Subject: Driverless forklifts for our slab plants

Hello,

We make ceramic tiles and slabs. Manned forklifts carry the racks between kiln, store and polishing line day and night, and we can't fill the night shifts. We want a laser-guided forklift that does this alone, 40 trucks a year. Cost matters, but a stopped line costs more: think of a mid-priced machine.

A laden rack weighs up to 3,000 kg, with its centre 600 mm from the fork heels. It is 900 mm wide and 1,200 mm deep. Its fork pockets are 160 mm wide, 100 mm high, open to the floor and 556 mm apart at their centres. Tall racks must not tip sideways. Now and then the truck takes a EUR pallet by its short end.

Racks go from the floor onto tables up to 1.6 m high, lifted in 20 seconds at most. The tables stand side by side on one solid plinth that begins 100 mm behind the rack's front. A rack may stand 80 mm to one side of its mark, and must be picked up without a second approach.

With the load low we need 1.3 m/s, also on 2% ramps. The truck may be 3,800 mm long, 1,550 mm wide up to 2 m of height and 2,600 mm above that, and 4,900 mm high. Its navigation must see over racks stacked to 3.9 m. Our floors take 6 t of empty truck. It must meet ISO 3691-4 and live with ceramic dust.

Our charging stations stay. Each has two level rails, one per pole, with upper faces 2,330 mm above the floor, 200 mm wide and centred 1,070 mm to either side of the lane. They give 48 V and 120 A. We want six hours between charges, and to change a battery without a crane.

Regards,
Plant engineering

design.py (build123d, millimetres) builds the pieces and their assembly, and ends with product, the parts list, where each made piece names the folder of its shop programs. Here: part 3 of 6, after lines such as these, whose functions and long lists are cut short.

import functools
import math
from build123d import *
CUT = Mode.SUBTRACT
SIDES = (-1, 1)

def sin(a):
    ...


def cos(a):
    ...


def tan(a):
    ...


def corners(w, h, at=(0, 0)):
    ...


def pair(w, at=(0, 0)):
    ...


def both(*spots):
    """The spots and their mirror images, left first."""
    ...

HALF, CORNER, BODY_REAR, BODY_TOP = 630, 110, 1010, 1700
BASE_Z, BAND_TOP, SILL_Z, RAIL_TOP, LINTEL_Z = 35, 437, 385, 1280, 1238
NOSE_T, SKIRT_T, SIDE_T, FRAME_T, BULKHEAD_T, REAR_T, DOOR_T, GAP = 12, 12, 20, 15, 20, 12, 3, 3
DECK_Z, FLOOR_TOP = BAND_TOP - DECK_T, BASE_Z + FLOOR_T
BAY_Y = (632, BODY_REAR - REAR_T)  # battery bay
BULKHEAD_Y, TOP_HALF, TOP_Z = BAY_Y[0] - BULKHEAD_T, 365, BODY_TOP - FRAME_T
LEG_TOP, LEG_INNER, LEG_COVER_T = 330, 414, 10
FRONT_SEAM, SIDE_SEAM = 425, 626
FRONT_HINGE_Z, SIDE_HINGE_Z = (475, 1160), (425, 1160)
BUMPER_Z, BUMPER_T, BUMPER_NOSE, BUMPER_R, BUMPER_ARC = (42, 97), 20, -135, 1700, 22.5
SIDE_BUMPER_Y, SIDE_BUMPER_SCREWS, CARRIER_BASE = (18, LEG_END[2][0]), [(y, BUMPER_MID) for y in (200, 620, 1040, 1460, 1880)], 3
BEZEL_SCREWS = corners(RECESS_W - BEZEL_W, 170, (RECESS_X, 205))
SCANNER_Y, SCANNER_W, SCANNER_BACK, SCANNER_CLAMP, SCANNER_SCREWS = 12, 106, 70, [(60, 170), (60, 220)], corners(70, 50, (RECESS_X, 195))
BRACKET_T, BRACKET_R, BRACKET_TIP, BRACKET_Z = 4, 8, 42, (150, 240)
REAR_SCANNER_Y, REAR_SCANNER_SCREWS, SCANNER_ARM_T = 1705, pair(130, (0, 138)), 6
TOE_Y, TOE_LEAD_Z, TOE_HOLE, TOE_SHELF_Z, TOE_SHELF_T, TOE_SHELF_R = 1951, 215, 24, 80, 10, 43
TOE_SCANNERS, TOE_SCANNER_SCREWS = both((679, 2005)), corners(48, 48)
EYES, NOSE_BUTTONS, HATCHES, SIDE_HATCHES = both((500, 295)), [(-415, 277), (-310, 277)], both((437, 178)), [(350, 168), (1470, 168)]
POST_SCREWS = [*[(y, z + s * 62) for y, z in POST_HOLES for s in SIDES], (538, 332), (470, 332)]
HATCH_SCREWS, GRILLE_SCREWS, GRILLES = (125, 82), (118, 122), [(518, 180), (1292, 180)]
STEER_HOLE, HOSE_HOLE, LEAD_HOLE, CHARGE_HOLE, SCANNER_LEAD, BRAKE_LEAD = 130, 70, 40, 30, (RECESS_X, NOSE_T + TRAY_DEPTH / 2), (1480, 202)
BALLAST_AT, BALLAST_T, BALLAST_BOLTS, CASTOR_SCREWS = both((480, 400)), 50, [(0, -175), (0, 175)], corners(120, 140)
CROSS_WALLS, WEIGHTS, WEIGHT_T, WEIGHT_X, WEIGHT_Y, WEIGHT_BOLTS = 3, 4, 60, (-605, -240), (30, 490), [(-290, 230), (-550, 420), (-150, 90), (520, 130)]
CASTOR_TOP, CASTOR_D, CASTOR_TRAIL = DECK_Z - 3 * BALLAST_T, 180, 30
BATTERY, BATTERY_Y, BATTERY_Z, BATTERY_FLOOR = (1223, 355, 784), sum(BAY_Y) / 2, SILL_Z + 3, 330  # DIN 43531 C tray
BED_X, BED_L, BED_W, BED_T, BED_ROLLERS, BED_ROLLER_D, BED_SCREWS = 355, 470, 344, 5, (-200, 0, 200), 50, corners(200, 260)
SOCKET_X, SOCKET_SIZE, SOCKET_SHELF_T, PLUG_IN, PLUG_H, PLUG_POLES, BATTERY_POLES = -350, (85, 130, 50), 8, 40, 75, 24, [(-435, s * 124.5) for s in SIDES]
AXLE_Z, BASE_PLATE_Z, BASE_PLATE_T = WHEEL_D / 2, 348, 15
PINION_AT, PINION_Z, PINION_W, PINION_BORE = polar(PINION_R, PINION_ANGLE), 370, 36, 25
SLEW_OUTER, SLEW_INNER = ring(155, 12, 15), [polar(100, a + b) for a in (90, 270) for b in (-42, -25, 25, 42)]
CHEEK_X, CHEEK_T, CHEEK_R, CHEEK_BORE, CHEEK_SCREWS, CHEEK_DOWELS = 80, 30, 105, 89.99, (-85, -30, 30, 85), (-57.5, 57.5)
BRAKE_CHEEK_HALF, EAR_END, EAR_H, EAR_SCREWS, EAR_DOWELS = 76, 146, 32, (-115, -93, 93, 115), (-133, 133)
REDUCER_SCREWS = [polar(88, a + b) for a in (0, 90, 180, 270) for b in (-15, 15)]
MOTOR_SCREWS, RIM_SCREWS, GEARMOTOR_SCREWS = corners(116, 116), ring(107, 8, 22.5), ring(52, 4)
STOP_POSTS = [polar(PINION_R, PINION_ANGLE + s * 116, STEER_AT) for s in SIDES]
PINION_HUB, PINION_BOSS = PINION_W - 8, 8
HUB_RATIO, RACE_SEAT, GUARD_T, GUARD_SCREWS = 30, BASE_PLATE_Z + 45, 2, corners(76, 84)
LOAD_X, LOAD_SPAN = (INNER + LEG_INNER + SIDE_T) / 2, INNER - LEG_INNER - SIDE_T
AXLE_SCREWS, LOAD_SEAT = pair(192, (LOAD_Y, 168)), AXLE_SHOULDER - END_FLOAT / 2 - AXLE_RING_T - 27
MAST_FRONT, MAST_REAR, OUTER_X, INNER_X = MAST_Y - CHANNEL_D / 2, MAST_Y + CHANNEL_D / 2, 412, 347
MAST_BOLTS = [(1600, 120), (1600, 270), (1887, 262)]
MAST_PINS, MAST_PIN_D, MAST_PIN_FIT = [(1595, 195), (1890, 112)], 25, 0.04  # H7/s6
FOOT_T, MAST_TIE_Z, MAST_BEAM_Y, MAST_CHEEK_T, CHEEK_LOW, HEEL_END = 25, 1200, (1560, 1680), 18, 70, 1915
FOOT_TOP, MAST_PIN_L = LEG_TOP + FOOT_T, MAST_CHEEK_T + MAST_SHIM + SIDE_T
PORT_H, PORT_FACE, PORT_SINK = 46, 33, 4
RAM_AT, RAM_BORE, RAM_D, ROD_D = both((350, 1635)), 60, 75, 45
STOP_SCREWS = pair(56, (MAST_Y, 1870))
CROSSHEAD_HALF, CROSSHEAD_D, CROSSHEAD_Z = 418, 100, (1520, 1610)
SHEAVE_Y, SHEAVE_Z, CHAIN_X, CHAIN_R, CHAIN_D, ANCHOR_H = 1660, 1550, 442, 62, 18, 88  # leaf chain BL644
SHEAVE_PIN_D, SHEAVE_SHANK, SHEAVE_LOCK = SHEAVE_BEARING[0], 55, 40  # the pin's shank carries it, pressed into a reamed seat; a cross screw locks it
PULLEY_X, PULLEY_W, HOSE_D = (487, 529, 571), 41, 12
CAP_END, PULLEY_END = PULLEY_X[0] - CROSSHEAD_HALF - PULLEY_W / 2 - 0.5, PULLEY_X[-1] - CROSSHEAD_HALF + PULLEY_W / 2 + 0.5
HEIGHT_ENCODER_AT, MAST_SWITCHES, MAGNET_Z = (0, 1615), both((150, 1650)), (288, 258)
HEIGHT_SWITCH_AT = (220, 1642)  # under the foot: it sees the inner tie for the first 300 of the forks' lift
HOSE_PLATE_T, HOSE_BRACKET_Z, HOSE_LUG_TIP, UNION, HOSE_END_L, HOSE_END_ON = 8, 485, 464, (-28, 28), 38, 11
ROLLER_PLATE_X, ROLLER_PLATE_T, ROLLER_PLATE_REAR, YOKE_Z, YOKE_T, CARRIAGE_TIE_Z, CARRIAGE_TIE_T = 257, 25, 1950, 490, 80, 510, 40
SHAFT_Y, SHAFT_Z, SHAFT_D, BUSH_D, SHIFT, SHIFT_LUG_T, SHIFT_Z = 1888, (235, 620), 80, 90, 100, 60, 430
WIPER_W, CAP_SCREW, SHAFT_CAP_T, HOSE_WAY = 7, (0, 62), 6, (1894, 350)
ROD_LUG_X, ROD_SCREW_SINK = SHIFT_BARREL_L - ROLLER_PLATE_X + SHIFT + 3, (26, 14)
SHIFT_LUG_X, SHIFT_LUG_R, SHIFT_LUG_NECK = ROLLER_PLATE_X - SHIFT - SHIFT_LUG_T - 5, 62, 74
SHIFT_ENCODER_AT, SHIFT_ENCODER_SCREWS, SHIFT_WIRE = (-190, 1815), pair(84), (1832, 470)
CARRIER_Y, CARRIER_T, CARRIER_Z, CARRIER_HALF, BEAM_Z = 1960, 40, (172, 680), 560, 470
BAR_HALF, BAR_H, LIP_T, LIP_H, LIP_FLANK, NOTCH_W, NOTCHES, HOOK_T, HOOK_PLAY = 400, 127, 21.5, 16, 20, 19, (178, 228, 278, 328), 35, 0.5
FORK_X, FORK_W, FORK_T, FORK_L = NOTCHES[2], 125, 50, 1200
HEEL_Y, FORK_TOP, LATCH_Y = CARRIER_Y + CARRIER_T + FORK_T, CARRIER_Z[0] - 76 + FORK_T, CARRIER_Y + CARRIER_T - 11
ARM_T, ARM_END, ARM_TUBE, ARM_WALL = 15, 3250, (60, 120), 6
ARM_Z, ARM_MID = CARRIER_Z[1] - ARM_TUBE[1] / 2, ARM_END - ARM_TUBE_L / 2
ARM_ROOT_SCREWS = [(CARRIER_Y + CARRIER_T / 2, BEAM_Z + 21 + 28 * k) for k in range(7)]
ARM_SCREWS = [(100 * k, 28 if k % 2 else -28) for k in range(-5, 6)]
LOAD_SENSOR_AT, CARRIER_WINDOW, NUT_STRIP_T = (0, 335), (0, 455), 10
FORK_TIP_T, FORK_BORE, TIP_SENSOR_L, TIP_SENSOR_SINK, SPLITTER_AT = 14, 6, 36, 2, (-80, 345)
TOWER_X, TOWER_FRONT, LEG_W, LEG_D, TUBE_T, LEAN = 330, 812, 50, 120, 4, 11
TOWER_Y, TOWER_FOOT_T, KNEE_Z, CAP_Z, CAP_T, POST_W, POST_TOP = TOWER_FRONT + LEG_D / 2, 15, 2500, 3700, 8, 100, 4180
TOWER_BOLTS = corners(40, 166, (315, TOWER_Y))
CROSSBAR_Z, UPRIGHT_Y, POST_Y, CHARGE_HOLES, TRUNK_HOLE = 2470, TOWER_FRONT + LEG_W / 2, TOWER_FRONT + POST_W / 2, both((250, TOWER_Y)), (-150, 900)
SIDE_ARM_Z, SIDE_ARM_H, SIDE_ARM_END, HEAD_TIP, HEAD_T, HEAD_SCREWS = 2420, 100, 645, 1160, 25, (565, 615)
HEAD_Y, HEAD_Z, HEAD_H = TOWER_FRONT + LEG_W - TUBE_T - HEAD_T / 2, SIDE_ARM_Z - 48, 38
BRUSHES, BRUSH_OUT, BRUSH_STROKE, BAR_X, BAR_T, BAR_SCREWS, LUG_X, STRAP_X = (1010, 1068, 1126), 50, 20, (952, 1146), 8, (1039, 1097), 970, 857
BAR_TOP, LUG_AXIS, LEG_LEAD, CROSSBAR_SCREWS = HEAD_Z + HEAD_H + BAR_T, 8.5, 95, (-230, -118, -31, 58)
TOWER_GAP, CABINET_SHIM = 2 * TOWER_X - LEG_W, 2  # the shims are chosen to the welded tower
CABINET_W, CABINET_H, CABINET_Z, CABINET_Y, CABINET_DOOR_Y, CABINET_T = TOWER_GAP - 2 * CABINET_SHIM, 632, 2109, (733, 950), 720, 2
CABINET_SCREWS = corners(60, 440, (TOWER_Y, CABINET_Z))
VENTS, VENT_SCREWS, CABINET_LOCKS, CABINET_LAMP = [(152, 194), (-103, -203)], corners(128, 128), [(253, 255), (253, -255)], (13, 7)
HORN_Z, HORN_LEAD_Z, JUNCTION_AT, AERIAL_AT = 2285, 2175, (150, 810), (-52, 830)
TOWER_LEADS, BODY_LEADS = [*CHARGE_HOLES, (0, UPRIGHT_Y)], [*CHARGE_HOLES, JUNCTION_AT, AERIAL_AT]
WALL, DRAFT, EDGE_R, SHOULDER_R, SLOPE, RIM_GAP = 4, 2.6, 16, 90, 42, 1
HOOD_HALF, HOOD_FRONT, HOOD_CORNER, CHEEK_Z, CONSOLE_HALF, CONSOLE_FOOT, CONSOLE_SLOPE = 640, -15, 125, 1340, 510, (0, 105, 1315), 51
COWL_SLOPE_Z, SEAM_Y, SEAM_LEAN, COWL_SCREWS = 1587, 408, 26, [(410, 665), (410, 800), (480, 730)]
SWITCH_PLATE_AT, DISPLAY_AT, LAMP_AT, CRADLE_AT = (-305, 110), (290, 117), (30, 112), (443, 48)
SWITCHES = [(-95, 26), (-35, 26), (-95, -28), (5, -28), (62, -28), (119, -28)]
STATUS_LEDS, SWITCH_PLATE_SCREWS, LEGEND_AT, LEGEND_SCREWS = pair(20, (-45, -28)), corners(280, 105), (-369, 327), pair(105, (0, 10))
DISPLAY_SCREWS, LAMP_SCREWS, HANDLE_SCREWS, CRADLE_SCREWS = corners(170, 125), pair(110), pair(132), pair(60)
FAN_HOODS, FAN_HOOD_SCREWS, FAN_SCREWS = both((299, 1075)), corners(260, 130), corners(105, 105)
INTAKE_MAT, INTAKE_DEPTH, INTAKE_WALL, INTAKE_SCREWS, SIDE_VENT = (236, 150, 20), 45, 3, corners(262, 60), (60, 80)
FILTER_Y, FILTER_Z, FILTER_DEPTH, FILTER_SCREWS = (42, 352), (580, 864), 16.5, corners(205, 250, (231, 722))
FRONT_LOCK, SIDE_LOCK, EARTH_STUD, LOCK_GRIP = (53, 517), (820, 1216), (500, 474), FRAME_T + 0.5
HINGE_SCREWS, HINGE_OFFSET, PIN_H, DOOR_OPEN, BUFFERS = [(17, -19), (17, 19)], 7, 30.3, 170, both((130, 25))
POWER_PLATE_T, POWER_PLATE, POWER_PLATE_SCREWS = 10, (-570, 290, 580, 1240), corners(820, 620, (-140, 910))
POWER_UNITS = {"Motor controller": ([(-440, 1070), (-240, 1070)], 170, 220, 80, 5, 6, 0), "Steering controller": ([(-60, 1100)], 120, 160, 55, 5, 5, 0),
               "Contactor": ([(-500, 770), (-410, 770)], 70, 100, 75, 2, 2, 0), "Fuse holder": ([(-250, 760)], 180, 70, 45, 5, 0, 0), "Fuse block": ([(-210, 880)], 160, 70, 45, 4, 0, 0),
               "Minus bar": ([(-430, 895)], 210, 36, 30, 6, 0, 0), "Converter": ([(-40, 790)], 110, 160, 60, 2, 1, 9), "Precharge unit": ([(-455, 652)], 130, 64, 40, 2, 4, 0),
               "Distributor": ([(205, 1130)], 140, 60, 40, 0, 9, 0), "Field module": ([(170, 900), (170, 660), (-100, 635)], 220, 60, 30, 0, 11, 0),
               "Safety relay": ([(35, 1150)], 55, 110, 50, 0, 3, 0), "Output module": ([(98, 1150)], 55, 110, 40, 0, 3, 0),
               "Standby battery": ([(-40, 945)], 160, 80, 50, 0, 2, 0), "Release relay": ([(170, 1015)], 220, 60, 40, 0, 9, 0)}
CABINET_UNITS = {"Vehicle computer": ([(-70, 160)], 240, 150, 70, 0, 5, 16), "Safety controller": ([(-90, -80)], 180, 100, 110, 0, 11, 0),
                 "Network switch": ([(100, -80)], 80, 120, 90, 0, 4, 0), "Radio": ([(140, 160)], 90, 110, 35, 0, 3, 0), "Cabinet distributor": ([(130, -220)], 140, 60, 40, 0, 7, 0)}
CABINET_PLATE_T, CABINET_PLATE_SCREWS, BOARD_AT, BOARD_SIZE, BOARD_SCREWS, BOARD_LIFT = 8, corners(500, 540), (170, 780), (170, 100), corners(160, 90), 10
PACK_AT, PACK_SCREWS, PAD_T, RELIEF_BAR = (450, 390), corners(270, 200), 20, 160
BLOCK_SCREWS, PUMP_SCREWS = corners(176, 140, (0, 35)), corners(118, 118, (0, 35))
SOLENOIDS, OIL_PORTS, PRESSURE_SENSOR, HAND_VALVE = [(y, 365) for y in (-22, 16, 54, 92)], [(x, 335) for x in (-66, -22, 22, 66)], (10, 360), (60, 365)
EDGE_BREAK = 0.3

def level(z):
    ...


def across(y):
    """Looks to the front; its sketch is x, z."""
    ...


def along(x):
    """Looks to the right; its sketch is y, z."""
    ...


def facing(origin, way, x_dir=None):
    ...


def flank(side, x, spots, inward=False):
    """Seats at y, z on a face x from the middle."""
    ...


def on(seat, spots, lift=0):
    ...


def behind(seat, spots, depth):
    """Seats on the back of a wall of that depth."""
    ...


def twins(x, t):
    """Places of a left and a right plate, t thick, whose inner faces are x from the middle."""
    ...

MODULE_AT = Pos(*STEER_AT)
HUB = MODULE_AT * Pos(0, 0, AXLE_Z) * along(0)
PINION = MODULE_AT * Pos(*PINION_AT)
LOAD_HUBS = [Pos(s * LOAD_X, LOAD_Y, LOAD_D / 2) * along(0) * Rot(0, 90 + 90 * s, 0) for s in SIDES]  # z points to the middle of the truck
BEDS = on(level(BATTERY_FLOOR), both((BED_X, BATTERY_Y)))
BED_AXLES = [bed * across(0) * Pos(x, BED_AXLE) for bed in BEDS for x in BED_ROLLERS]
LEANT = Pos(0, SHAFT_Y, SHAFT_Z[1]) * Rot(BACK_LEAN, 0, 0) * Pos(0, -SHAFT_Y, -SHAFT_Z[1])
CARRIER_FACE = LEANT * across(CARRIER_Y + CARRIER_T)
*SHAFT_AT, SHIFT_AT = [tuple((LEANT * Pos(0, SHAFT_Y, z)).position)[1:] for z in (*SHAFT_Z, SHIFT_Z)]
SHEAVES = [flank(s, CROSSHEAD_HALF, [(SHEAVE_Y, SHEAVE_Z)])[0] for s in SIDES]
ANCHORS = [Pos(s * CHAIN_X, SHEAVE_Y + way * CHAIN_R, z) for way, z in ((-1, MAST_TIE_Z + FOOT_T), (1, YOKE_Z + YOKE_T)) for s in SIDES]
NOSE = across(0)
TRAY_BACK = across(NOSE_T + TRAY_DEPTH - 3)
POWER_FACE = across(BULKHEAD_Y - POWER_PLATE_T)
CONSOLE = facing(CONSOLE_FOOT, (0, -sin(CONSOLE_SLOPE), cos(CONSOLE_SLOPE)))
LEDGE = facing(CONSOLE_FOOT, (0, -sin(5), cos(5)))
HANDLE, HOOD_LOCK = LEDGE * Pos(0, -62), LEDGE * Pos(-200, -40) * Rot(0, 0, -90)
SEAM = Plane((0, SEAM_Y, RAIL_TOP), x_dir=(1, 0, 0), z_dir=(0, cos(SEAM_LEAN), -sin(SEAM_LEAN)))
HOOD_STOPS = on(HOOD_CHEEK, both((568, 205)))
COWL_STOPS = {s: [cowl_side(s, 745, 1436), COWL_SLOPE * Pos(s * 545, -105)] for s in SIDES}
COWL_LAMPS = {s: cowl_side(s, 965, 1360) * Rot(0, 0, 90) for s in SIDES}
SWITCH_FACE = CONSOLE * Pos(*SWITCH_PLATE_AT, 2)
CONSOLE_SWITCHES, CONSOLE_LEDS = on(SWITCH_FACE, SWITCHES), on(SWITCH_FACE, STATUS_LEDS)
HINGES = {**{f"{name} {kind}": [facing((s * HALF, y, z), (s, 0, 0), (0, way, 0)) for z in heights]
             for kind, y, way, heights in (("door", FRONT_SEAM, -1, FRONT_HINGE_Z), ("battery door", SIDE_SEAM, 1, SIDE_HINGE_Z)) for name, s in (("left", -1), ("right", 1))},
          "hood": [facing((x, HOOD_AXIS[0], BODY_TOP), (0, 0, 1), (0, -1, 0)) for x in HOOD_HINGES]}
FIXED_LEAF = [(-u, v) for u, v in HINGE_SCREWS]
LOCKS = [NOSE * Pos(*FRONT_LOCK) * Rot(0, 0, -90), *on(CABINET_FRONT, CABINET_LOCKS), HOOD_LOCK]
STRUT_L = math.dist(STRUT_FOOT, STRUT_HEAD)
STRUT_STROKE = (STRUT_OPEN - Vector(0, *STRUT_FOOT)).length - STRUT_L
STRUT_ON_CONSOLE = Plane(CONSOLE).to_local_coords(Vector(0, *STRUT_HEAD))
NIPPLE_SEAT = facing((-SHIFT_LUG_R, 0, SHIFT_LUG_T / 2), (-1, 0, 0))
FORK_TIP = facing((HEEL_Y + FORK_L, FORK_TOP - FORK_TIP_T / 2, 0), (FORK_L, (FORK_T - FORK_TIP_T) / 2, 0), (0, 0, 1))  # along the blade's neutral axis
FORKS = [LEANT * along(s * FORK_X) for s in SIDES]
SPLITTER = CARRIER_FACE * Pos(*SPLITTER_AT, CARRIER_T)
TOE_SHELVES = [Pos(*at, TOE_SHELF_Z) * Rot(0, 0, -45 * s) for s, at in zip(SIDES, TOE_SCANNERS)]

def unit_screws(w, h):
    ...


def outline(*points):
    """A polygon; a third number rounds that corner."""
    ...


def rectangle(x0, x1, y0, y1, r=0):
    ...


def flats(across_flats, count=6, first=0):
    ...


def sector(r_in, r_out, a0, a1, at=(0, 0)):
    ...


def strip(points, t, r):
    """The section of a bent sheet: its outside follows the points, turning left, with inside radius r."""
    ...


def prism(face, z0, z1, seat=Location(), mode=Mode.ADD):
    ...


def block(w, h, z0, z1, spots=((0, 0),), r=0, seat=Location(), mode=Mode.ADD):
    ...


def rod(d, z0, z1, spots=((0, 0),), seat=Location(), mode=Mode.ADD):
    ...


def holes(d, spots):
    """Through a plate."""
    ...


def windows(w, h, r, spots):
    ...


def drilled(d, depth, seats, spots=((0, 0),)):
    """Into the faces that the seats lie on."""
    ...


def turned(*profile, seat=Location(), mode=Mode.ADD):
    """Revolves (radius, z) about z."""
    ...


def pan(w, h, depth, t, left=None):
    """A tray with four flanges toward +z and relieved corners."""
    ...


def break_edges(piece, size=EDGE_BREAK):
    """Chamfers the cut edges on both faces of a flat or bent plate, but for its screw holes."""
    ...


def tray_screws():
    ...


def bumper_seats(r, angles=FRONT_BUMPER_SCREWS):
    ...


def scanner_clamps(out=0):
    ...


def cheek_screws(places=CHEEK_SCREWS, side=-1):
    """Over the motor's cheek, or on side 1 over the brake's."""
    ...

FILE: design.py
def make_collector_head():
    """x runs outward from the middle of the truck, y up from the head's underside."""
    with BuildPart() as head:
        mid = SIDE_ARM_Z - HEAD_Z
        prism(outline((540, mid - 41), (SIDE_ARM_END, mid - 41), (SIDE_ARM_END, 0), (HEAD_TIP, 0), (HEAD_TIP, HEAD_H, 4), (840, HEAD_H, 15), (760, 94, 15), (SIDE_ARM_END, 94), (SIDE_ARM_END, mid + 41), (540, mid + 41)), -HEAD_T / 2, HEAD_T / 2)
        rod(8, -HEAD_T / 2, HEAD_T / 2, [(x, mid) for x in HEAD_SCREWS], mode=CUT)
        top = lambda places: [facing((x, HEAD_H, 0), (0, 1, 0)) for x in places]
        drilled(14.5, HEAD_H, top(BRUSHES))
        drilled(6.6, HEAD_H, top(BAR_SCREWS))
    return head.part


def make_collector_bar():
    with BuildPart() as bar:
        prism(rectangle(*BAR_X, -HEAD_T / 2, HEAD_T / 2, 5), 0, BAR_T)
        holes(14, [(x, 0) for x in BRUSHES])  # M14 x 1
        holes(6, [(x, 0) for x in BAR_SCREWS])
        holes(8, [(LUG_X, 0)])
    return bar.part


def make_brush_holder():
    """Its flange bears on the bar at z = 0. The spring and the copper pigtail inside it aren't drawn"""
    low = -BAR_T - HEAD_H
    with BuildPart() as holder:
        prism(flats(19), 0, 5)
        turned((5.05, low), (7, low), (7, 0), (0, 0), (0, low + 18 + BRUSH_STROKE), (5.85, low + 18 + BRUSH_STROKE), (5.85, low + 10), (5.05, low + 10))
    return holder.part


def make_brush():
    low = -BAR_T - HEAD_H
    with BuildPart() as brush:
        turned((0, low - BRUSH_OUT), (5, low - BRUSH_OUT, 4), (5, low + 10), (5.8, low + 10), (5.8, low + 18), (0, low + 18))
    return brush.part


def make_cable_lug():
    """DIN 46235, 8 - 50; its barrel points along -x."""
    with BuildPart() as lug:
        prism(rectangle(-22, 10, -9, 9, 4), 0, 3)
        rod(16, -46, -18, [(0, LUG_AXIS)], along(0))
        holes(8.4, [(0, 0)])
    return lug.part


def make_head_strap():
    """Holds the charging cable down on the head."""
    with BuildPart() as strap:
        prism(rectangle(-HEAD_T / 2 - 0.8, HEAD_T / 2 + 0.8, -0.8, HEAD_H + 24.8, 1), -8, 8, along(0))
        prism(rectangle(-HEAD_T / 2, HEAD_T / 2, 0, HEAD_H + 24), -8, 8, along(0), CUT)
    return strap.part


def make_horn():
    with BuildPart() as horn:
        turned((0, -10), (4, -10), (4, 0), (50, 0), (52, 40), (52, 52, 10), (22, 64), (0, 64))
        rod(16, 45, 70, [(0, 20)], facing((0, 0, 0), (0, 1, 0)) * Rot(0, 0, 180))
    return horn.part

def make_cabinet(edge=EDGE_BREAK):
    """Its back lies on XY."""
    # The corners of cabinet and door are welded shut, and the door has a foam gasket; neither is drawn
    depth = CABINET_Y[1] - CABINET_Y[0]
    with BuildPart() as box:
        pan(CABINET_W, CABINET_H, depth, CABINET_T)
        break_edges(box, edge)
        rod(6.6, -1, CABINET_T, CABINET_PLATE_SCREWS, mode=CUT)
        drilled(9, CABINET_T, [facing((s * CABINET_W / 2, z - CABINET_Z, CABINET_Y[1] - y), (s, 0, 0)) for s in SIDES for y, z in CABINET_SCREWS])
        drilled(16, CABINET_T, [facing((-CABINET_W / 2, HORN_LEAD_Z - CABINET_Z, CABINET_Y[1] - TOWER_Y), (-1, 0, 0))])
        for s, leads in ((1, TOWER_LEADS), (-1, BODY_LEADS)):
            drilled(24, CABINET_T, [facing((x, s * CABINET_H / 2, CABINET_Y[1] - y), (0, s, 0)) for x, y in leads])
        drilled(LEAD_HOLE, CABINET_T, [facing((TRUNK_HOLE[0], -CABINET_H / 2, CABINET_Y[1] - TRUNK_HOLE[1]), (0, -1, 0))])
    return box.part


def make_cabinet_shim():
    """Pushed in from the rear, between a leg and the cabinet."""
    with BuildPart() as shim:
        block(100, 40, 0, CABINET_SHIM, r=4)
        holes(9, pair(60))
    return shim.part


def make_cabinet_keeper():
    with BuildPart() as keeper:
        prism(rectangle(CABINET_LOCKS[0][0] + 19, CABINET_W / 2 - CABINET_T, -15, 15), 0, CABINET_T)
    return keeper.part


def make_cabinet_door(edge=EDGE_BREAK):
    """Seen from inside."""
    inside = lambda spots: [(-x, y) for x, y in spots]
    with BuildPart() as door:
        pan(CABINET_W, CABINET_H, CABINET_Y[0] - CABINET_DOOR_Y - 1, CABINET_T)
        break_edges(door, edge)
        windows(118, 118, 3, inside(VENTS))
        holes(4.5, [(x + u, y + v) for x, y in inside(VENTS) for u, v in VENT_SCREWS])
        holes(20.5, inside(CABINET_LOCKS))
        holes(22.5, inside([CABINET_LAMP]))
    return door.part


def pin_hinge(door):
    """Half of a weld-on hinge; the cabinet's side is at x = 6. The pin goes through, and takes a screw that keeps the door on."""
    with BuildPart() as half:
        low, way = (0, -1) if door else (-30, 1)
        rod(10, low, low + 30)
        prism(outline((0, 0), (6, way * 1), (6, way * 7), (0, way * 4)), low, low + 30)
        rod(6.1 if door else 6, 0, PIN_H, mode=CUT if door else Mode.ADD)
        rod(3, PIN_H - 8, PIN_H, mode=CUT)
    return half.part


def make_cabinet_plate():
    with BuildPart() as plate:
        block(540, 580, 0, CABINET_PLATE_T, r=8)
        holes(6, CABINET_PLATE_SCREWS)
        holes(5, unit_holes(CABINET_UNITS))
    return plate.part


def make_vent():
    with BuildPart() as vent:
        block(142, 142, 0, 8, r=4)
        block(116, 116, -42, 0, r=4)
        for k in range(6):
            prism(outline((20 * k - 58, 8), (20 * k - 58, 15), (20 * k - 42, 8)), -62, 62, along(0))
        rod(4, 0, 7, VENT_SCREWS, mode=CUT)
    return vent.part


def make_status_led():
    with BuildPart() as led:
        turned((0, -18), (3, -18), (3, 0), (4.5, 0), (4.5, 2), (2, 2), (2, 4, 1.5), (0, 4))
    return led.part


def make_pilot_lamp():
    with BuildPart() as lamp:
        block(48, 48, 0, 8, r=4)
        button_stem()
    return lamp.part


def lidded_box(w, d, screws):
    with BuildPart() as box:
        block(w, d, 0, 32, r=6)
        block(w + 4, d + 4, 32, 42, r=8)
        rod(5, 0, 12, pair(screws), mode=CUT)
    return box.part


# ---- Hood and cowls: formed over a raised tool, then trimmed
def cover_form(half, front, corner, slope_z, inset, low, back):
    """The solid under a cover that faces -y, inset from its outer skin, from z = low to y = back."""
    grow = (RAIL_TOP - low) * tan(DRAFT) - inset / cos(DRAFT)
    slope = Plane((0, front, slope_z), z_dir=(0, -sin(SLOPE), cos(SLOPE))).offset(-inset)
    with BuildPart() as form:
        extrude(rectangle(-half - grow, half + grow, front - grow, back + 300, corner + grow).moved(level(low)), BODY_TOP - inset - low, taper=DRAFT)
        split(bisect_by=Plane((0, back, BODY_TOP), z_dir=(0, cos(4), sin(4))), keep=Keep.BOTTOM)
        split(bisect_by=slope, keep=Keep.BOTTOM)
        fillet(form.faces().sort_by(Axis.Z)[-1].edges().filter_by(Axis.Y), SHOULDER_R - inset)
        fillet(next(f for f in form.faces() if (f.normal_at() - slope.z_dir).length < 1e-3).edges(), EDGE_R - inset)
    return form.part


@functools.cache
def hood_form(inset, low, back):
    with BuildPart() as scoop:
        block(1400, 900, BODY_TOP - 600, BODY_TOP + 50, [(0, 200)])
        walls = [Plane(CONSOLE), Plane(LEDGE), *(Plane((s * CONSOLE_HALF, 0, CHEEK_Z), z_dir=(-s * cos(4), 0, sin(4))) for s in SIDES)]
        for wall in walls:
            split(bisect_by=wall.offset(-inset), keep=Keep.TOP)
        lies_on = lambda edge: [abs(wall.to_local_coords(edge @ 0.5).Z + inset) < 1e-3 for wall in walls]
        fillet([e for e in scoop.edges() if all(lies_on(e)[:2])], 12 + inset)
        fillet([e for e in scoop.edges() if sum(lies_on(e)) == 2 and any(lies_on(e)[2:])], 7 + inset)
    with BuildPart() as form:
        add(cover_form(HOOD_HALF, HOOD_FRONT, HOOD_CORNER, CHEEK_Z, inset, low, back))
        add(scoop.part, mode=CUT)
        fillet(form.edges(Select.NEW), 12 - inset)
    return form.part


def trim(x0, x1, y0, y1):
    prism(rectangle(x0, x1, y0, y1), RAIL_TOP + RIM_GAP, BODY_TOP + 10, mode=Mode.INTERSECT)


def hood_inside():
    return hood_form(WALL, RAIL_TOP - 30, 680)


def make_hood():
    with BuildPart() as hood:
        add(hood_form(0, RAIL_TOP - 20, 660))
        add(hood_inside(), mode=CUT)
        trim(-700, 700, -50, 650)
        split(bisect_by=SEAM, keep=Keep.BOTTOM)
        drilled(22.5, WALL + 3, [*HOOD_STOPS, *CONSOLE_SWITCHES])
        drilled(6.6, WALL + 3, CONSOLE_LEDS)
        drilled(4.5, WALL + 3, [SWITCH_FACE], SWITCH_PLATE_SCREWS)
        drilled(20.5, WALL + 1, [HOOD_LOCK])
        drilled(24, WALL + 1, on(CONSOLE, [DISPLAY_AT]))
        drilled(12, WALL + 1, on(CONSOLE, [LAMP_AT, CRADLE_AT]))
        for at, spots in ((DISPLAY_AT, DISPLAY_SCREWS), (LAMP_AT, LAMP_SCREWS), (CRADLE_AT, CRADLE_SCREWS)):
            drilled(4.5, WALL + 1, on(CONSOLE, [at]), spots)
        drilled(6.6, WALL + 1, [HANDLE], HANDLE_SCREWS)
        drilled(5.5, WALL + 1, HINGES["hood"], HINGE_SCREWS)
    return hood.part


@functools.cache
def cowl_form(inset, low, front):
    """Both cowls' form, turned to face the rear."""
    return cover_form(HALF, -BODY_REAR, 30, COWL_SLOPE_Z, inset, low, -front).rotate(Axis.Z, 180)


def cowls_inside():
    return cowl_form(WALL, RAIL_TOP - 30, 380)


def cowl(side):
    with BuildPart() as shell:
        add(cowl_form(0, RAIL_TOP - 20, 395))
        add(cowls_inside(), mode=CUT)
        trim(*sorted((side * (TOP_HALF + 0.5), side * 700)), 400, 1100)
        split(bisect_by=SEAM.offset(GAP), keep=Keep.TOP)
        drilled(22.5, WALL + 1, COWL_STOPS[side])
        drilled(12, WALL + 1, [COWL_LAMPS[side]])
        drilled(4.5, WALL + 1, [COWL_LAMPS[side]], LAMP_SCREWS)
        drilled(6.6, WALL + 1, [level(BODY_TOP)], [(side * x, y) for x, y in COWL_SCREWS])
    return shell.part


def make_left_cowl():
    return cowl(-1)


def make_right_cowl():
    return cowl(1)


def make_strut_bracket():
    with BuildPart() as bracket:
        prism(strip([(4, -48), (4, 0), (-50, 0)], 4, 4), -40, 40, across(0))
        drilled(8, 4, [along(4)], [(0, STRUT_ON_CONSOLE.Z + WALL)])
    return bracket.part


def strut_eye(z):
    rod(20, -5.8, 5.8, [(0, z)], along(0))
    rod(10.1, -12, 12, [(0, z)], along(0), CUT)


def make_strut_tube():
    """From the eye on the hood."""
    end = 80 + STRUT_STROKE
    with BuildPart() as case:
        turned((0, 7), (5, 7), (5, 50), (9, 52), (9, end + 15), (4.05, end + 15), (4.05, end), (7.55, end), (7.55, 55), (0, 55))
        strut_eye(0)
    return case.part


def make_strut_rod():
    with BuildPart() as ram:
        turned((0, 55), (7.5, 55), (7.5, 80), (4, 80), (4, STRUT_L - 7), (0, STRUT_L - 7))
        strut_eye(STRUT_L)
    return ram.part


def make_strut_pin():
    with BuildPart() as pin:
        turned((0, -13), (4, -13), (4, 0), (5, 0), (5, 12), (8, 12), (8, 19), (0, 19))
        prism(flats(5), 14, 19, mode=CUT)
    return pin.part


def make_hood_buffer():
    high = Plane(LEDGE).offset(-WALL).intersect(Axis((0, BUFFERS[0][1], 0), (0, 0, 1))).Z - RAIL_TOP
    with BuildPart() as buffer:
        turned((0, -10), (3, -10), (3, 0), (12, 0), (9, high - 4), (1, high), (0, high))
    return buffer.part


def make_switch_plate():
    with BuildPart() as plate:
        block(300, 125, 0, 2, r=5)
        holes(22.5, SWITCHES)
        holes(6.6, STATUS_LEDS)
        holes(4.5, SWITCH_PLATE_SCREWS)
    return plate.part


def button_stem():
    """For a 22.5 hole, IEC 60947-5-1."""
    turned((0, -48), (10, -48), (10, -22), (11, -22), (11, 0), (0, 0))


def make_stop_button():
    with BuildPart() as button:
        turned((0, 0), (35, 0), (35, 4), (20, 16), (16, 28), (28, 34), (29, 46, 6), (12, 53), (0, 53))
        button_stem()
    return button.part


def make_release_button():
    with BuildPart() as button:
        turned((0, 0), (27, 0), (27, 26, 3), (20, 26), (20, 36, 5), (0, 36))
        button_stem()
    return button.part


def make_push_button():
    with BuildPart() as button:
        turned((0, 0), (15, 0), (15, 10, 2), (11.5, 10), (11.5, 14, 2), (0, 14))
        button_stem()
    return button.part


def make_selector():
    with BuildPart() as selector:
        turned((0, 0), (15, 0), (15, 12, 2), (0, 12))
        block(8, 28, 12, 30, r=3)
        button_stem()
    return selector.part


def panel_nut(d):
    with BuildPart() as nut:
        prism(flats(d + 7, 8, 22.5), 0, 5)
        holes(d, [(0, 0)])
    return nut.part


def make_display():
    with BuildPart() as display:
        block(200, 158, 0, 14, r=6)
        block(176, 118, 12, 14, r=2, mode=CUT)
        rod(20, -20, 0)
        rod(4, 0, 9, DISPLAY_SCREWS, mode=CUT)
    return display.part


def make_signal_lamp():
    with BuildPart() as lamp:
        block(140, 34, 0, 11, r=16)
        fillet(lamp.faces().sort_by(Axis.Z)[-1].edges(), 3)
        rod(10, -14, 0)
        rod(4, 0, 8, LAMP_SCREWS, mode=CUT)
    return lamp.part


def make_cradle():
    with BuildPart() as cradle:
        block(100, 50, 0, 42, r=6)
        block(88, 50, 12, 36, [(0, 8)], 3, mode=CUT)
        rod(10, -14, 0)  # the hand control's socket
        rod(4, 0, 9, CRADLE_SCREWS, mode=CUT)
    return cradle.part


def make_handle():
    with BuildPart() as handle:
        prism(outline((-80, 0), (-46, 0), (-40, 28, 6), (40, 28, 6), (46, 0), (80, 0), (62, 44, 10), (-62, 44, 10)), -12, 12, across(0))
        rod(6, 0, 14, HANDLE_SCREWS, mode=CUT)
    return handle.part


# ---- Doors
def front_door(side, edge):
    fan, (y0, y1), (z0, z1) = NOSE * Pos(*FAN_HOODS[side > 0]), FILTER_Y, FILTER_Z
    with BuildPart() as door:
        prism(strip([(side * GAP / 2, 0), (side * HALF, 0), (side * HALF, FRONT_SEAM - 2)][::side], DOOR_T, CORNER - DOOR_T), BAND_TOP + GAP, RAIL_TOP - 10 - GAP)
        block(72, INTAKE_MAT[1] - 10, -DOOR_T, 0, [(77 * k, 0) for k in (-1, 0, 1)], 5, fan, CUT)
        drilled(4.5, DOOR_T, [fan], FAN_HOOD_SCREWS)
        drilled(4, DOOR_T, [fan], INTAKE_SCREWS)
        drilled(5.5, DOOR_T, [NOSE], [(side * EARTH_STUD[0], EARTH_STUD[1])])
        drilled(5.5, DOOR_T, HINGES["right door" if side > 0 else "left door"], HINGE_SCREWS)
        drilled(4.5, DOOR_T, flank(side, HALF, FILTER_SCREWS))
        block(*SIDE_VENT, -DOOR_T, 0, r=10, seat=flank(side, HALF, [(231, (z0 + z1) / 2)])[0], mode=CUT)
        if side > 0:
            drilled(20.5, DOOR_T, LOCKS[:1])
        break_edges(door, edge)
    return door.part


def make_left_door(edge=EDGE_BREAK):
    return front_door(-1, edge)


def make_right_door(edge=EDGE_BREAK):
    return front_door(1, edge)


def make_door_lap():
    """On the left door: the right door, which has the lock, shuts over it."""
    with BuildPart() as lap:
        prism(rectangle(-20, 30, 500, 1255, 4), 0, DOOR_T)
    return lap.part


def make_battery_door():
    with BuildPart() as door:
        prism(rectangle(SIDE_SEAM + 2, BODY_REAR, SILL_Z + GAP, LINTEL_Z - GAP, 3), 0, DOOR_T)
        holes(5.5, [(SIDE_SEAM + u, z + v) for z in SIDE_HINGE_Z for u, v in HINGE_SCREWS])
        holes(20.5, [SIDE_LOCK])
    return door.part


def make_fixed_leaf():
    """The hinge's pin runs along y."""
    pin = across(0)
    with BuildPart() as leaf:
        prism(rectangle(-27, -6.2, -30, 30, 3), 0, 5)
        prism(rectangle(-10, 0, -12, 12), 0, 5)
        rod(12, -12, 12, [(0, HINGE_OFFSET)], pin)
        rod(6, -30, 30, [(0, HINGE_OFFSET)], pin)
        holes(5.5, FIXED_LEAF)
    return leaf.part


def make_moving_leaf():
    pin = across(0)
    with BuildPart() as leaf:
        prism(rectangle(6.2, 27, -30, 30, 3), 0, 5)
        for y0, y1 in ((-30, -12.1), (12.1, 30)):
            prism(rectangle(0, 10, y0, y1), 0, 5)
            rod(12, y0, y1, [(0, HINGE_OFFSET)], pin)
        rod(6.06, -30, 30, [(0, HINGE_OFFSET)], pin, CUT)
        holes(5.5, HINGE_SCREWS)
    return leaf.part


def lock_housing(w, h, r):
    """A quarter-turn lock; a half-round room in its head bounds the turn."""
    with BuildPart() as housing:
        block(w, h, 0, 6, r=r)
        rod(20, 0.2 - LOCK_GRIP, 0)
        rod(10.1, -LOCK_GRIP, 6, mode=CUT)
        prism(sector(4, 8, 0, 180), 1, 5, mode=CUT)
    return housing.part


def make_lock_spindle():
    with BuildPart() as spindle:
        rod(10, -LOCK_GRIP, 5.5)
        prism(sector(4, 7.9, 0, 90), 1.05, 4.95)
        block(7, 7, -LOCK_GRIP - 3.9, -LOCK_GRIP)
        rod(5, -LOCK_GRIP - 4, -5, mode=CUT)
    return spindle.part


def make_lock_tongue():
    with BuildPart() as tongue:
        prism(rectangle(-9, 42, -9, 9, 6), -LOCK_GRIP - 4, -LOCK_GRIP)
        block(7.05, 7.05, -LOCK_GRIP - 4, -LOCK_GRIP, mode=CUT)
    return tongue.part


def make_fan():
    with BuildPart() as fan:
        block(120, 120, 0, 38, r=6)
        holes(114, [(0, 0)])
        rod(46, 2, 36)
        for a in range(0, 360, 72):
            block(40, 4, 4, 32, [(39, 0)], seat=Rot(0, 0, a))
        holes(4, FAN_SCREWS)
    return fan.part


def make_intake_box():
    """Inside the door: its ribs hold the mat against the door's bars, and the fan sits on its back"""
    (w, h, t), top = INTAKE_MAT, INTAKE_DEPTH + INTAKE_WALL
    with BuildPart() as box:
        block(w + 2 * INTAKE_WALL, h + 2 * INTAKE_WALL, 0, top, r=6)
        block(w + 44, 84, 0, INTAKE_WALL, r=6)
        block(w, h, 0, INTAKE_DEPTH, r=3, mode=CUT)
        block(INTAKE_WALL, h, t, t + 8, both((25, 0), (78, 0)))
        holes(115, [(0, 0)])
        holes(4.5, FAN_SCREWS + INTAKE_SCREWS)
    return box.part


def make_intake_mat():
    w, h, t = INTAKE_MAT
    with BuildPart() as mat:
        block(w, h, 0, t, r=3)
    return mat.part


def make_fan_hood():
    with BuildPart() as hood:
        prism(outline((-85, 0), (85, 0), (85, 34, 14), (63, 58, 14), (-73, 58, 6), (-85, 48, 6)), -151, 151, along(0))
        with BuildSketch(Plane.XY.offset(58)):
            with Locations((27, -5)):
                Ellipse(54, 110)
                Rectangle(120, 122, mode=Mode.INTERSECT)
        extrude(amount=2)
        block(306, 174, 0, 12, r=3)  # foot rim
        prism(outline((-82, 0), (82, 0), (82, 33, 11), (61.5, 55, 11), (-72, 55, 3), (-82, 46.5, 3)), -148, 148, along(0), CUT)
        rod(12, 0, 56, FAN_HOOD_SCREWS)
        rod(3.4, 0, 16, FAN_HOOD_SCREWS, mode=CUT)
        block(94, 43, -5, 3, [(98 * k, 24.5) for k in (-1, 0, 1)], 3, across(-85), CUT)  # air comes in from below
    return hood.part


FILTER_W, FILTER_H = FILTER_Y[1] - FILTER_Y[0], FILTER_Z[1] - FILTER_Z[0]
FILTERS = [facing((s * (HALF + FILTER_DEPTH), sum(FILTER_Y) / 2, sum(FILTER_Z) / 2), (-s, 0, 0)) for s in SIDES]
FILTER_HOLES = [(y - sum(FILTER_Y) / 2, z - sum(FILTER_Z) / 2) for y, z in FILTER_SCREWS]


def make_filter_cover(edge=EDGE_BREAK):
    """Its face lies on XY; the flanges follow the door's corner."""
    nose = FILTER_DEPTH + CORNER - math.sqrt(CORNER ** 2 - (CORNER - FILTER_Y[0] - 1.5) ** 2) - 0.5
    with BuildPart() as cover:
        pan(FILTER_W, FILTER_H, nose, 1.5)
        prism(rectangle(-sum(FILTER_Y) / 2, 400, FILTER_DEPTH, 400, CORNER), -200, 200, across(0), CUT)
        block(30, 12, -200, 200, [(0, FILTER_DEPTH)], 3, across(0), CUT)  # a notch to lever it off by; the lower one drains it
        break_edges(cover, edge)
        windows(4, 215, 1.9, [(14 * k + 34, 0) for k in range(-8, 8)])
        holes(4.5, FILTER_HOLES)
    return cover.part


def make_filter_mat():
    with BuildPart() as mat:
        prism(rectangle(-100, FILTER_W / 2 - 4, 4 - FILTER_H / 2, FILTER_H / 2 - 4, 5), 0, FILTER_DEPTH - 1.5)
        holes(8, FILTER_HOLES)
    return mat.part


# ---- Electrics and hydraulics
def unit_holes(units):
    return [(x + u, y + v) for spots, w, h, *_ in units.values() for x, y in spots for u, v in unit_screws(w, h)]


def unit(name):
    """A bought unit on its back plate, with terminal studs, cooling fins or plugs."""
    _, w, h, d, studs, plugs, fins = {**POWER_UNITS, **CABINET_UNITS}[name]
    with BuildPart() as case:
        block(w, h + 32, 0, 4, r=3)
        holes(5.5, unit_screws(w, h))
        block(w, h, 4, d, r=6)
        for k in range(studs):
            rod(14, d, d + 10, [(w * ((k + 0.5) / studs - 0.5), 18 - h / 2)])
        for k in range(fins):
            block(w / fins / 2, h, d - 12, d, [(w * ((k + 0.5) / fins - 0.5), 0)], mode=CUT)
        for k in range(plugs):
            block(0.6 * w / plugs, 18, d - 14, d + 8, [(w * ((k + 0.5) / plugs - 0.5), h / 2 - 22)], 2)
    return case.part


def make_socket_shelf():
    w, h, _ = SOCKET_SIZE
    with BuildPart() as shelf:
        left, right, rear = SOCKET_X - h / 2 - 22, SOCKET_X + h / 2 + 22, BATTERY_Y + w / 2 + 5
        prism(outline((left, BAY_Y[0]), (right, BAY_Y[0]), (right, rear, 10), (left, rear, 10)), 0, SOCKET_SHELF_T)
        holes(5, [(SOCKET_X + v, BATTERY_Y + u) for u, v in unit_screws(w, h)])
    return shelf.part


def make_battery_socket():
    """Its mouth looks along y; the truck's leads are crimped into its other end."""
    w, h, d = SOCKET_SIZE
    with BuildPart() as socket:
        block(w, h + 32, 0, 4, r=3)
        holes(5.5, unit_screws(w, h))
        block(w, h, 4, d, r=6)
        block(w - 15, PLUG_IN, 14, d - 6, [(0, (h - PLUG_IN) / 2)], mode=CUT)
    return socket.part


def make_battery_plug():
    """In the socket's place; its handle stands between its two leads."""
    w, h, d = SOCKET_SIZE
    with BuildPart() as plug:
        block(w - 15.4, PLUG_IN, 14.2, d - 6.2, [(0, (h - PLUG_IN) / 2 + 1)])
        block(w, PLUG_H, 12, d, [(0, (h + PLUG_H) / 2)], 6)
        block(14, 60, 12, d, [(0, h / 2 + PLUG_H + 30)])
        block(14, 44, 18, d - 6, [(0, h / 2 + PLUG_H + 28)], mode=CUT)
    return plug.part


def make_power_plate():
    with BuildPart() as plate:
        prism(rectangle(*POWER_PLATE, 10), 0, POWER_PLATE_T)
        holes(9, POWER_PLATE_SCREWS)
        holes(5, unit_holes(POWER_UNITS))
        holes(3, [(BOARD_AT[0] + u, BOARD_AT[1] + v) for u, v in BOARD_SCREWS])
    return plate.part


def make_interface_board():
    with BuildPart() as board:
        block(*BOARD_SIZE, 0, 1.6)
        holes(3.2, BOARD_SCREWS)
    return board.part


def make_standoff():
    with BuildPart() as standoff:
        prism(flats(5.5), 0, BOARD_LIFT)
        rod(3, -6, 0)
        rod(3, 3, BOARD_LIFT, mode=CUT)
    return standoff.part


def make_pack_pad():
    with BuildPart() as pad:
        rod(40, 0, PAD_T)
        rod(8, -23, PAD_T + 23)
    return pad.part


def make_oil_tank():
    with BuildPart() as tank:
        block(300, 260, 0, 6, r=10)
        holes(9, PACK_SCREWS)
        block(230, 260, 6, 306, r=20)
        block(224, 254, 9, 288, r=17, mode=CUT)
        rod(8, 291, 306, BLOCK_SCREWS, mode=CUT)
        rod(44, 306, 330, [(85, -95)])  # filler and breather
        rod(16, 280, 330, [(85, -95)], mode=CUT)
        rod(64, 306, 410, [(-75, -92)])  # return filter
    return tank.part


def make_valve_block():
    with BuildPart() as valves:
        block(200, 170, 306, 396, [(0, 35)], 4)
        rod(36, -150, -100, SOLENOIDS, along(0))  # lift, shift left, shift right, proportional lowering
        rod(22, 50, 100, [PRESSURE_SENSOR], across(0))
        rod(30, 50, 78, [HAND_VALVE], across(0))  # lowers the forks without power
        rod(24, -132, -120, OIL_PORTS, across(0))
        rod(9, 306, 396, BLOCK_SCREWS, mode=CUT)
        rod(8, 376, 396, PUMP_SCREWS, mode=CUT)
    return valves.part


def make_pump_motor():
    with BuildPart() as motor:
        block(140, 140, 396, 408, [(0, 35)], 10)
        rod(9, 396, 408, PUMP_SCREWS, mode=CUT)
        turned((0, 408), (55, 408), (55, 440), (74, 450), (74, 690, 14), (0, 690), seat=Pos(0, 35))
        block(70, 60, 690, 715, [(0, 35)], 5)
    return motor.part


def make_battery():
    w, d, h = BATTERY
    cells = [(198 * (i - 2.5), 83 * (j - 1.5)) for i in range(6) for j in range(4)]
    with BuildPart() as battery:
        block(w, d, 0, h, r=6)
        block(w - 24, d - 16, h - 50, h, r=3, mode=CUT)
        block(194, 79, h - 50, h - 20, cells, 3)
        rod(28, h - 20, h - 2, cells)  # filling plugs
        rod(30, h - 20, h - 2, BATTERY_POLES)  # insulated end poles
        block(24, 100, h - 20, h - 6, [(x + (60 if j % 2 else -60), y + 41.5) for j, (x, y) in enumerate(cells) if j % 4 < 3], 10)  # links
        drilled(30, 12, [facing((s * w / 2, y, h - 25), (s, 0, 0)) for s in SIDES for y in (-100, 100)])  # eyes to lift and pull it by
    return battery.part


# ---- Screws and nuts: head across, head high and key size by thread
CAP = {3: (5.5, 3, 2.5), 4: (7, 4, 3), 5: (8.5, 5, 4), 6: (10, 6, 5), 8: (13, 8, 6), 10: (16, 10, 8), 12: (18, 12, 10), 16: (24, 16, 14), 20: (30, 20, 17)}
BUTTON = {4: (7.6, 2.2, 2.5), 5: (9.5, 2.75, 3), 6: (10.5, 3.3, 4), 8: (14, 4.4, 5), 10: (17.5, 5.5, 6)}
NUT = {4: (7, 3.2), 5: (8, 4.7), 6: (10, 5.2), 8: (13, 6.8), 16: (24, 14.8), 20: (30, 18)}
STANDARD = {"Cap screw": "ISO4762", "Button screw": "ISO7380", "Sunk screw": "ISO10642", "Tapping screw": "TAPPING", "Nut": "ISO4032"}


@functools.cache
def fastener(name):
    kind, size = name.rsplit(" ", 1)
    d, length = (*map(float, size.lstrip("M").split("x")), 0)[:2]
    r, shank = d / 2, [(0, -length), (d / 2 - 0.5, -length), (d / 2, 0.5 - length)]
    with BuildPart() as part:
        if kind == "Nut":
            prism(flats(NUT[d][0]), 0, NUT[d][1])
            holes(d, [(0, 0)])
        elif kind == "Tapping screw":
            turned((0, -length), (0.4, -length), (r, 3.4 - length), (r, 0), (4, 0), (4, 2), (2.6, 3.5), (0, 3.5))
        else:
            head, high, key = (BUTTON if kind == "Button screw" else CAP)[d]
            if kind == "Sunk screw":
                high = 0
                turned(*shank, (r, -0.62 * d), (1.12 * d, 0), (0, 0))
            elif kind == "Button screw":
                turned(*shank, (r, 0), (head / 2, 0), (head / 2, 0.15 * high), (0.44 * head, 0.45 * high), (0.22 * head + 0.2, high), (0, high))
            else:
                turned(*shank, (r, 0), (head / 2, 0), (head / 2, 0.9 * high), (head / 2 - 0.1 * high, high), (0, high))
            prism(flats(key), high - 0.5 * (high or 0.7 * d), high, mode=CUT)
    return part.part


FLIP = Rot(180, 0, 0)
MOTOR, BRAKE = HUB * Pos(0, 0, -CHEEK_X - CHEEK_T) * Rot(0, 180, 0), HUB * Pos(0, 0, CHEEK_X + CHEEK_T)
PACK, BOARD = Pos(*PACK_AT, BAND_TOP + PAD_T), POWER_FACE * Pos(*BOARD_AT)
TOWER_SIDES = [Pos(s * TOWER_X, TOWER_Y) * Rot(0, 0, 90 - 90 * s) for s in SIDES]
HEADS = [Pos(0, HEAD_Y, HEAD_Z) * Rot(0, 0, 90 - 90 * s) * across(0) for s in SIDES]
HEAD_TOPS = [Pos(0, HEAD_Y, HEAD_Z + HEAD_H) * Rot(0, 0, 90 - 90 * s) for s in SIDES]
BRUSH_SEATS = [top * Pos(x, 0, BAR_T) for top in HEAD_TOPS for x in BRUSHES]
UPPER_LEGS = [at * level(KNEE_Z) * Rot(0, -LEAN, 0) for at in TOWER_SIDES]
SHIFT_ENCODER = Pos(*SHIFT_ENCODER_AT, CARRIAGE_TIE_Z) * FLIP
SOCKET = facing((SOCKET_X, BATTERY_Y, LINTEL_Z), (0, 0, -1), (0, -1, 0))
HATCH_SEATS = [*on(NOSE, HATCHES), *(at for s in SIDES for at in flank(s, HALF, SIDE_HATCHES))]
PORTS = [across(y - RAM_D / 2 + PORT_SINK) * Pos(x, FOOT_TOP + PORT_H) for x, y in RAM_AT]
SHAFT_ENDS = [at for s in SIDES for at in flank(s, ROLLER_PLATE_X + ROLLER_PLATE_T, SHAFT_AT)]
SHIFT_LUGS = [LEANT * at * Pos(SHAFT_Y, z) for at in twins(SHIFT_LUG_X, SHIFT_LUG_T) for z in SHAFT_Z]
SHIFT_RAM = along(-ROLLER_PLATE_X) * Pos(*SHIFT_AT)
CABINET_HINGES = [Pos(-CABINET_W / 2 - 6, CABINET_Y[0] - 0.5, CABINET_Z + s * 220) for s in SIDES]
HORN = flank(-1, TOWER_X + LEG_W / 2, [(TOWER_Y, HORN_Z)])[0]
SKIRTS = [at for s in SIDES for at in flank(s, HALF, GRILLES)]
INTAKES = behind(NOSE, FAN_HOODS, DOOR_T)
DOORS = dict(zip(SIDES, ("left door", "right door")))
LOAD_BEARINGS = [hub * turn * Pos(0, 0, LOAD_SEAT) for hub in LOAD_HUBS for turn in (FLIP, Location())]
HOSE_SEATS = [[Pos(-x, SHEAVE_Y + way * CHAIN_R, z) for x in PULLEY_X] for way, z in ((-1, HOSE_BRACKET_Z), (1, YOKE_Z + YOKE_T))]  # on the mast, on the carriage
HOSE_FITTINGS, CABLE_GLANDS = [at for seats in HOSE_SEATS for at in seats[:2]], [seats[2] for seats in HOSE_SEATS]
HOSE_ENDS = [end for at in HOSE_FITTINGS for end in (at * level(UNION[0]) * FLIP, at * level(UNION[1]))]


def below(z, spots):
    return behind(level(z), spots, 0)


def unit_seats(face, units):
    return on(face, unit_holes(units), 4)


# Each set of fasteners: the piece, the body that it rides on, and the faces that its heads bear on.
FIXINGS = {
    "ballast": ("Cap screw M20x200", "frame", [at for spot in on(level(BAND_TOP), BALLAST_AT) for at in on(spot, BALLAST_BOLTS)]),
    "ballast nuts": ("Nut M20", "frame", [at for spot in on(level(CASTOR_TOP), BALLAST_AT) for at in behind(spot, BALLAST_BOLTS, 0)]),
    "weights": ("Cap screw M16x260", "frame", on(level(BAND_TOP + WEIGHTS * WEIGHT_T), WEIGHT_BOLTS)),
    "bed rollers": ("Button screw M8x16", "frame", [at * turn * level(BED_W / 2) for at in BED_AXLES for turn in (Location(), FLIP)]),

    "beds": ("Button screw M8x16", "frame", [at for bed in BEDS for at in on(bed, BED_SCREWS, BED_T)]),
    "castors": ("Cap screw M12x30", "frame", [at for spot in on(level(CASTOR_TOP), BALLAST_AT) for at in behind(spot, CASTOR_SCREWS, 12)]),
    "axles outside": ("Button screw M10x20", "frame", [at for s in SIDES for at in flank(s, HALF, AXLE_SCREWS)]),
    "axles inside": ("Cap screw M10x50", "frame", [at for s in SIDES for at in flank(s, OUTER_X - MAST_CHEEK_T, AXLE_SCREWS, True)]),
    "tray": ("Cap screw M6x35", "frame", on(level(BAND_TOP), tray_screws())),
    "tray nuts": ("Nut M6", "frame", below(DECK_Z - 3, tray_screws())),
    "eye nuts": ("Nut M16", "frame", behind(NOSE, EYES, NOSE_T)),
    "scanner clamp": ("Cap screw M5x12", "frame", scanner_clamps(BRACKET_T)),
    "scanner": ("Button screw M6x12", "frame", behind(TRAY_BACK, SCANNER_SCREWS, 3)),
    "bezel": ("Button screw M5x10", "frame", on(NOSE, BEZEL_SCREWS, 2)),
    "post plugs": ("Button screw M5x10", "frame", [at for s in SIDES for at in flank(s, HALF, POST_SCREWS)]),
    "rear scanner": ("Cap screw M6x20", "frame", behind(across(REAR_SCANNER_Y), REAR_SCANNER_SCREWS, 8)),
    "toe scanners": ("Cap screw M5x16", "frame", [at for shelf in TOE_SHELVES for at in behind(shelf, TOE_SCANNER_SCREWS, 0)]),
    "toe grommets": ("Toe grommet", "frame", behind(across(TOE_Y), both((LOAD_X, TOE_LEAD_Z)), 0)),
    "hatches": ("Button screw M5x10", "frame", [at for spot in HATCH_SEATS for at in on(spot, corners(*HATCH_SCREWS), 2)]),
    "grilles": ("Button screw M4x10", "frame", [at for spot in SKIRTS for at in on(spot, corners(*GRILLE_SCREWS), 2)]),
    "legend": ("Button screw M5x10", "frame", on(NOSE * Pos(*LEGEND_AT), LEGEND_SCREWS, 1)),
    "front edge": ("Button screw M6x12", "frame", bumper_seats(BUMPER_R - BUMPER_T + CARRIER_BASE)),
    "side edges": ("Button screw M6x12", "frame", [at for s in SIDES for at in flank(s, HALF + CARRIER_BASE, SIDE_BUMPER_SCREWS)]),
    "reducer": ("Cap screw M10x45", "steering", on(MOTOR, REDUCER_SCREWS)),
    "rim": ("Cap screw M10x40", "drive wheel", on(HUB, RIM_SCREWS, 20)),
    "guard": ("Button screw M5x10", "steering", behind(MODULE_AT * level(BASE_PLATE_Z), GUARD_SCREWS, GUARD_T)),
    "cheek": ("Sunk screw M12x40", "steering", on(MODULE_AT, cheek_screws(), BASE_PLATE_Z + BASE_PLATE_T)),
    "brake cheek": ("Cap screw M12x45", "steering", behind(MODULE_AT * level(BASE_PLATE_Z), cheek_screws(EAR_SCREWS, 1), EAR_H)),
    "motor": ("Cap screw M10x40", "steering", on(MOTOR, MOTOR_SCREWS, 14)),
    "brake": ("Cap screw M10x40", "steering", on(BRAKE, MOTOR_SCREWS, 14)),
    "race": ("Cap screw M12x45", "steering", on(MODULE_AT, SLEW_INNER, RACE_SEAT)),
    "gearmotor": ("Cap screw M8x25", "steering", behind(PINION, GEARMOTOR_SCREWS, 12 - BASE_PLATE_Z)),
    "pinion washer": ("End washer", "steering pinion", [PINION * level(PINION_Z + PINION_HUB)]),
    "pinion": ("Button screw M8x20", "steering pinion", [PINION * level(PINION_Z + PINION_HUB + 3)]),
    "slewing ring": ("Cap screw M12x50", "frame", on(MODULE_AT, SLEW_OUTER, BAND_TOP)),
    "posts": ("Cap screw M12x50", "frame", on(level(BAND_TOP), STOP_POSTS)),
    "mast": ("Cap screw M20x40", "frame", [at for s in SIDES for at in flank(s, OUTER_X - MAST_CHEEK_T, MAST_BOLTS, True)]),
    "mast pins": ("Mast pin", "frame", [at * FLIP for s in SIDES for at in flank(s, OUTER_X - MAST_CHEEK_T, MAST_PINS, True)]),
    "carriage stops": ("Cap screw M12x40", "inner mast", [at for s in SIDES for at in flank(s, INNER_X, STOP_SCREWS)]),
    "rams": ("Cap screw M12x45", "frame", below(LEG_TOP, RAM_AT)),
    "rods": ("Cap screw M16x120", "inner mast", on(level(CROSSHEAD_Z[1]), RAM_AT)),
    "sheave pins": ("Cap screw M10x70", "inner mast", on(level(CROSSHEAD_Z[1]), both((CROSSHEAD_HALF - SHEAVE_LOCK, SHEAVE_Y)))),
    "pulleys": ("Cap screw M16x160", "inner mast", [SHEAVES[0] * level(PULLEY_END + 6)]),
    "sheave": ("Cap screw M16x35", "inner mast", [SHEAVES[1] * level(CAP_END)]),
    "fixed anchors above": ("Nut M20", "frame", ANCHORS[:2]),
    "fixed anchors below": ("Nut M20", "frame", [at * level(-FOOT_T) * FLIP for at in ANCHORS[:2]]),
    "lifted anchors above": ("Nut M20", "carriage", ANCHORS[2:]),
    "lifted anchors below": ("Nut M20", "carriage", [at * level(-YOKE_T) * FLIP for at in ANCHORS[2:]]),
    "hose nuts": ("Lock nut", "frame", [at * level(-HOSE_PLATE_T) * FLIP for at in HOSE_SEATS[0]]),
    "lifted hose nuts": ("Lock nut", "carriage", [at * level(-HOSE_PLATE_T) * FLIP for at in HOSE_SEATS[1]]),
    "hose ends": ("Hose end", "frame", HOSE_ENDS[:4]),
    "lifted hose ends": ("Hose end", "carriage", HOSE_ENDS[4:]),
    "height encoder": ("Cap screw M5x16", "frame", on(Pos(*HEIGHT_ENCODER_AT, FOOT_TOP), corners(110, 60), 4)),
    "mast switches": ("Cap screw M5x16", "frame", below(MAST_TIE_Z - 4, [p for at in MAST_SWITCHES for p in pair(50, at)])),
    "height switch": ("Cap screw M5x16", "frame", below(LEG_TOP - 4, pair(56, HEIGHT_SWITCH_AT))),
    "shafts": ("Cap screw M12x30", "carriage", [at * level(SHAFT_CAP_T) for at in SHAFT_ENDS]),
    "shaft caps": ("Button screw M10x20", "carriage", [Pos(0, *CAP_SCREW) * at * level(SHAFT_CAP_T) for at in SHAFT_ENDS]),
    "nipples": ("Grease nipple", "fork carrier", [at * NIPPLE_SEAT for at in SHIFT_LUGS]),
    "shift barrel": ("Cap screw M16x45", "carriage", behind(SHIFT_RAM, [(0, 0)], ROLLER_PLATE_T)),
    "shift rod": ("Cap screw M16x35", "fork carrier", flank(1, ROD_LUG_X + ROLLER_PLATE_T - ROD_SCREW_SINK[1], [SHIFT_AT])),
    "shift encoder": ("Cap screw M5x16", "carriage", on(SHIFT_ENCODER, SHIFT_ENCODER_SCREWS, 4)),
    "fork latches": ("Fork latch", "fork carrier", on(LEANT * level(CARRIER_Z[1] + HOOK_T), both((FORK_X, LATCH_Y)))),
    "arm roots": ("Cap screw M12x40", "fork carrier", [LEANT * at for s in SIDES for at in flank(s, CARRIER_HALF + ARM_T, ARM_ROOT_SCREWS)]),
    "arm tubes": ("Button screw M8x30", "fork carrier", [LEANT * at for s in SIDES for at in flank(s, CARRIER_HALF + ARM_T, [(ARM_MID + u, ARM_Z + v) for u, v in ARM_SCREWS])]),
    "load sensor": ("Cap screw M5x16", "fork carrier", behind(CARRIER_FACE, pair(50, LOAD_SENSOR_AT), 4)),
    "splitter": ("Cap screw M5x16", "fork carrier", on(SPLITTER, pair(50), 4)),
    "tip sensors": ("Tip sensor", "fork carrier", [at * FORK_TIP * level(-TIP_SENSOR_SINK) for at in FORKS]),
    "power units": ("Cap screw M5x12", "frame", unit_seats(POWER_FACE, POWER_UNITS)),
    "battery socket": ("Cap screw M5x12", "frame", on(SOCKET, unit_screws(*SOCKET_SIZE[:2]), 4)),
    "board": ("Cap screw M3x6", "frame", on(BOARD, BOARD_SCREWS, BOARD_LIFT + 1.6)),
    "power plate": ("Cap screw M8x25", "frame", on(POWER_FACE, POWER_PLATE_SCREWS)),
    "valve block": ("Cap screw M8x100", "frame", on(PACK, BLOCK_SCREWS, 396)),
    "pump": ("Cap screw M8x25", "frame", on(PACK, PUMP_SCREWS, 408)),
    "pack": ("Nut M8", "frame", on(PACK, PACK_SCREWS, 6)),
    "left tower foot": ("Cap screw M12x30", "frame", below(TOP_Z, [(-x, y) for x, y in TOWER_BOLTS])),
    "right tower foot": ("Cap screw M12x30", "frame", below(TOP_Z, TOWER_BOLTS)),
    "boxes": ("Cap screw M5x25", "frame", below(TOP_Z, [*pair(190, JUNCTION_AT), *pair(44, AERIAL_AT)])),
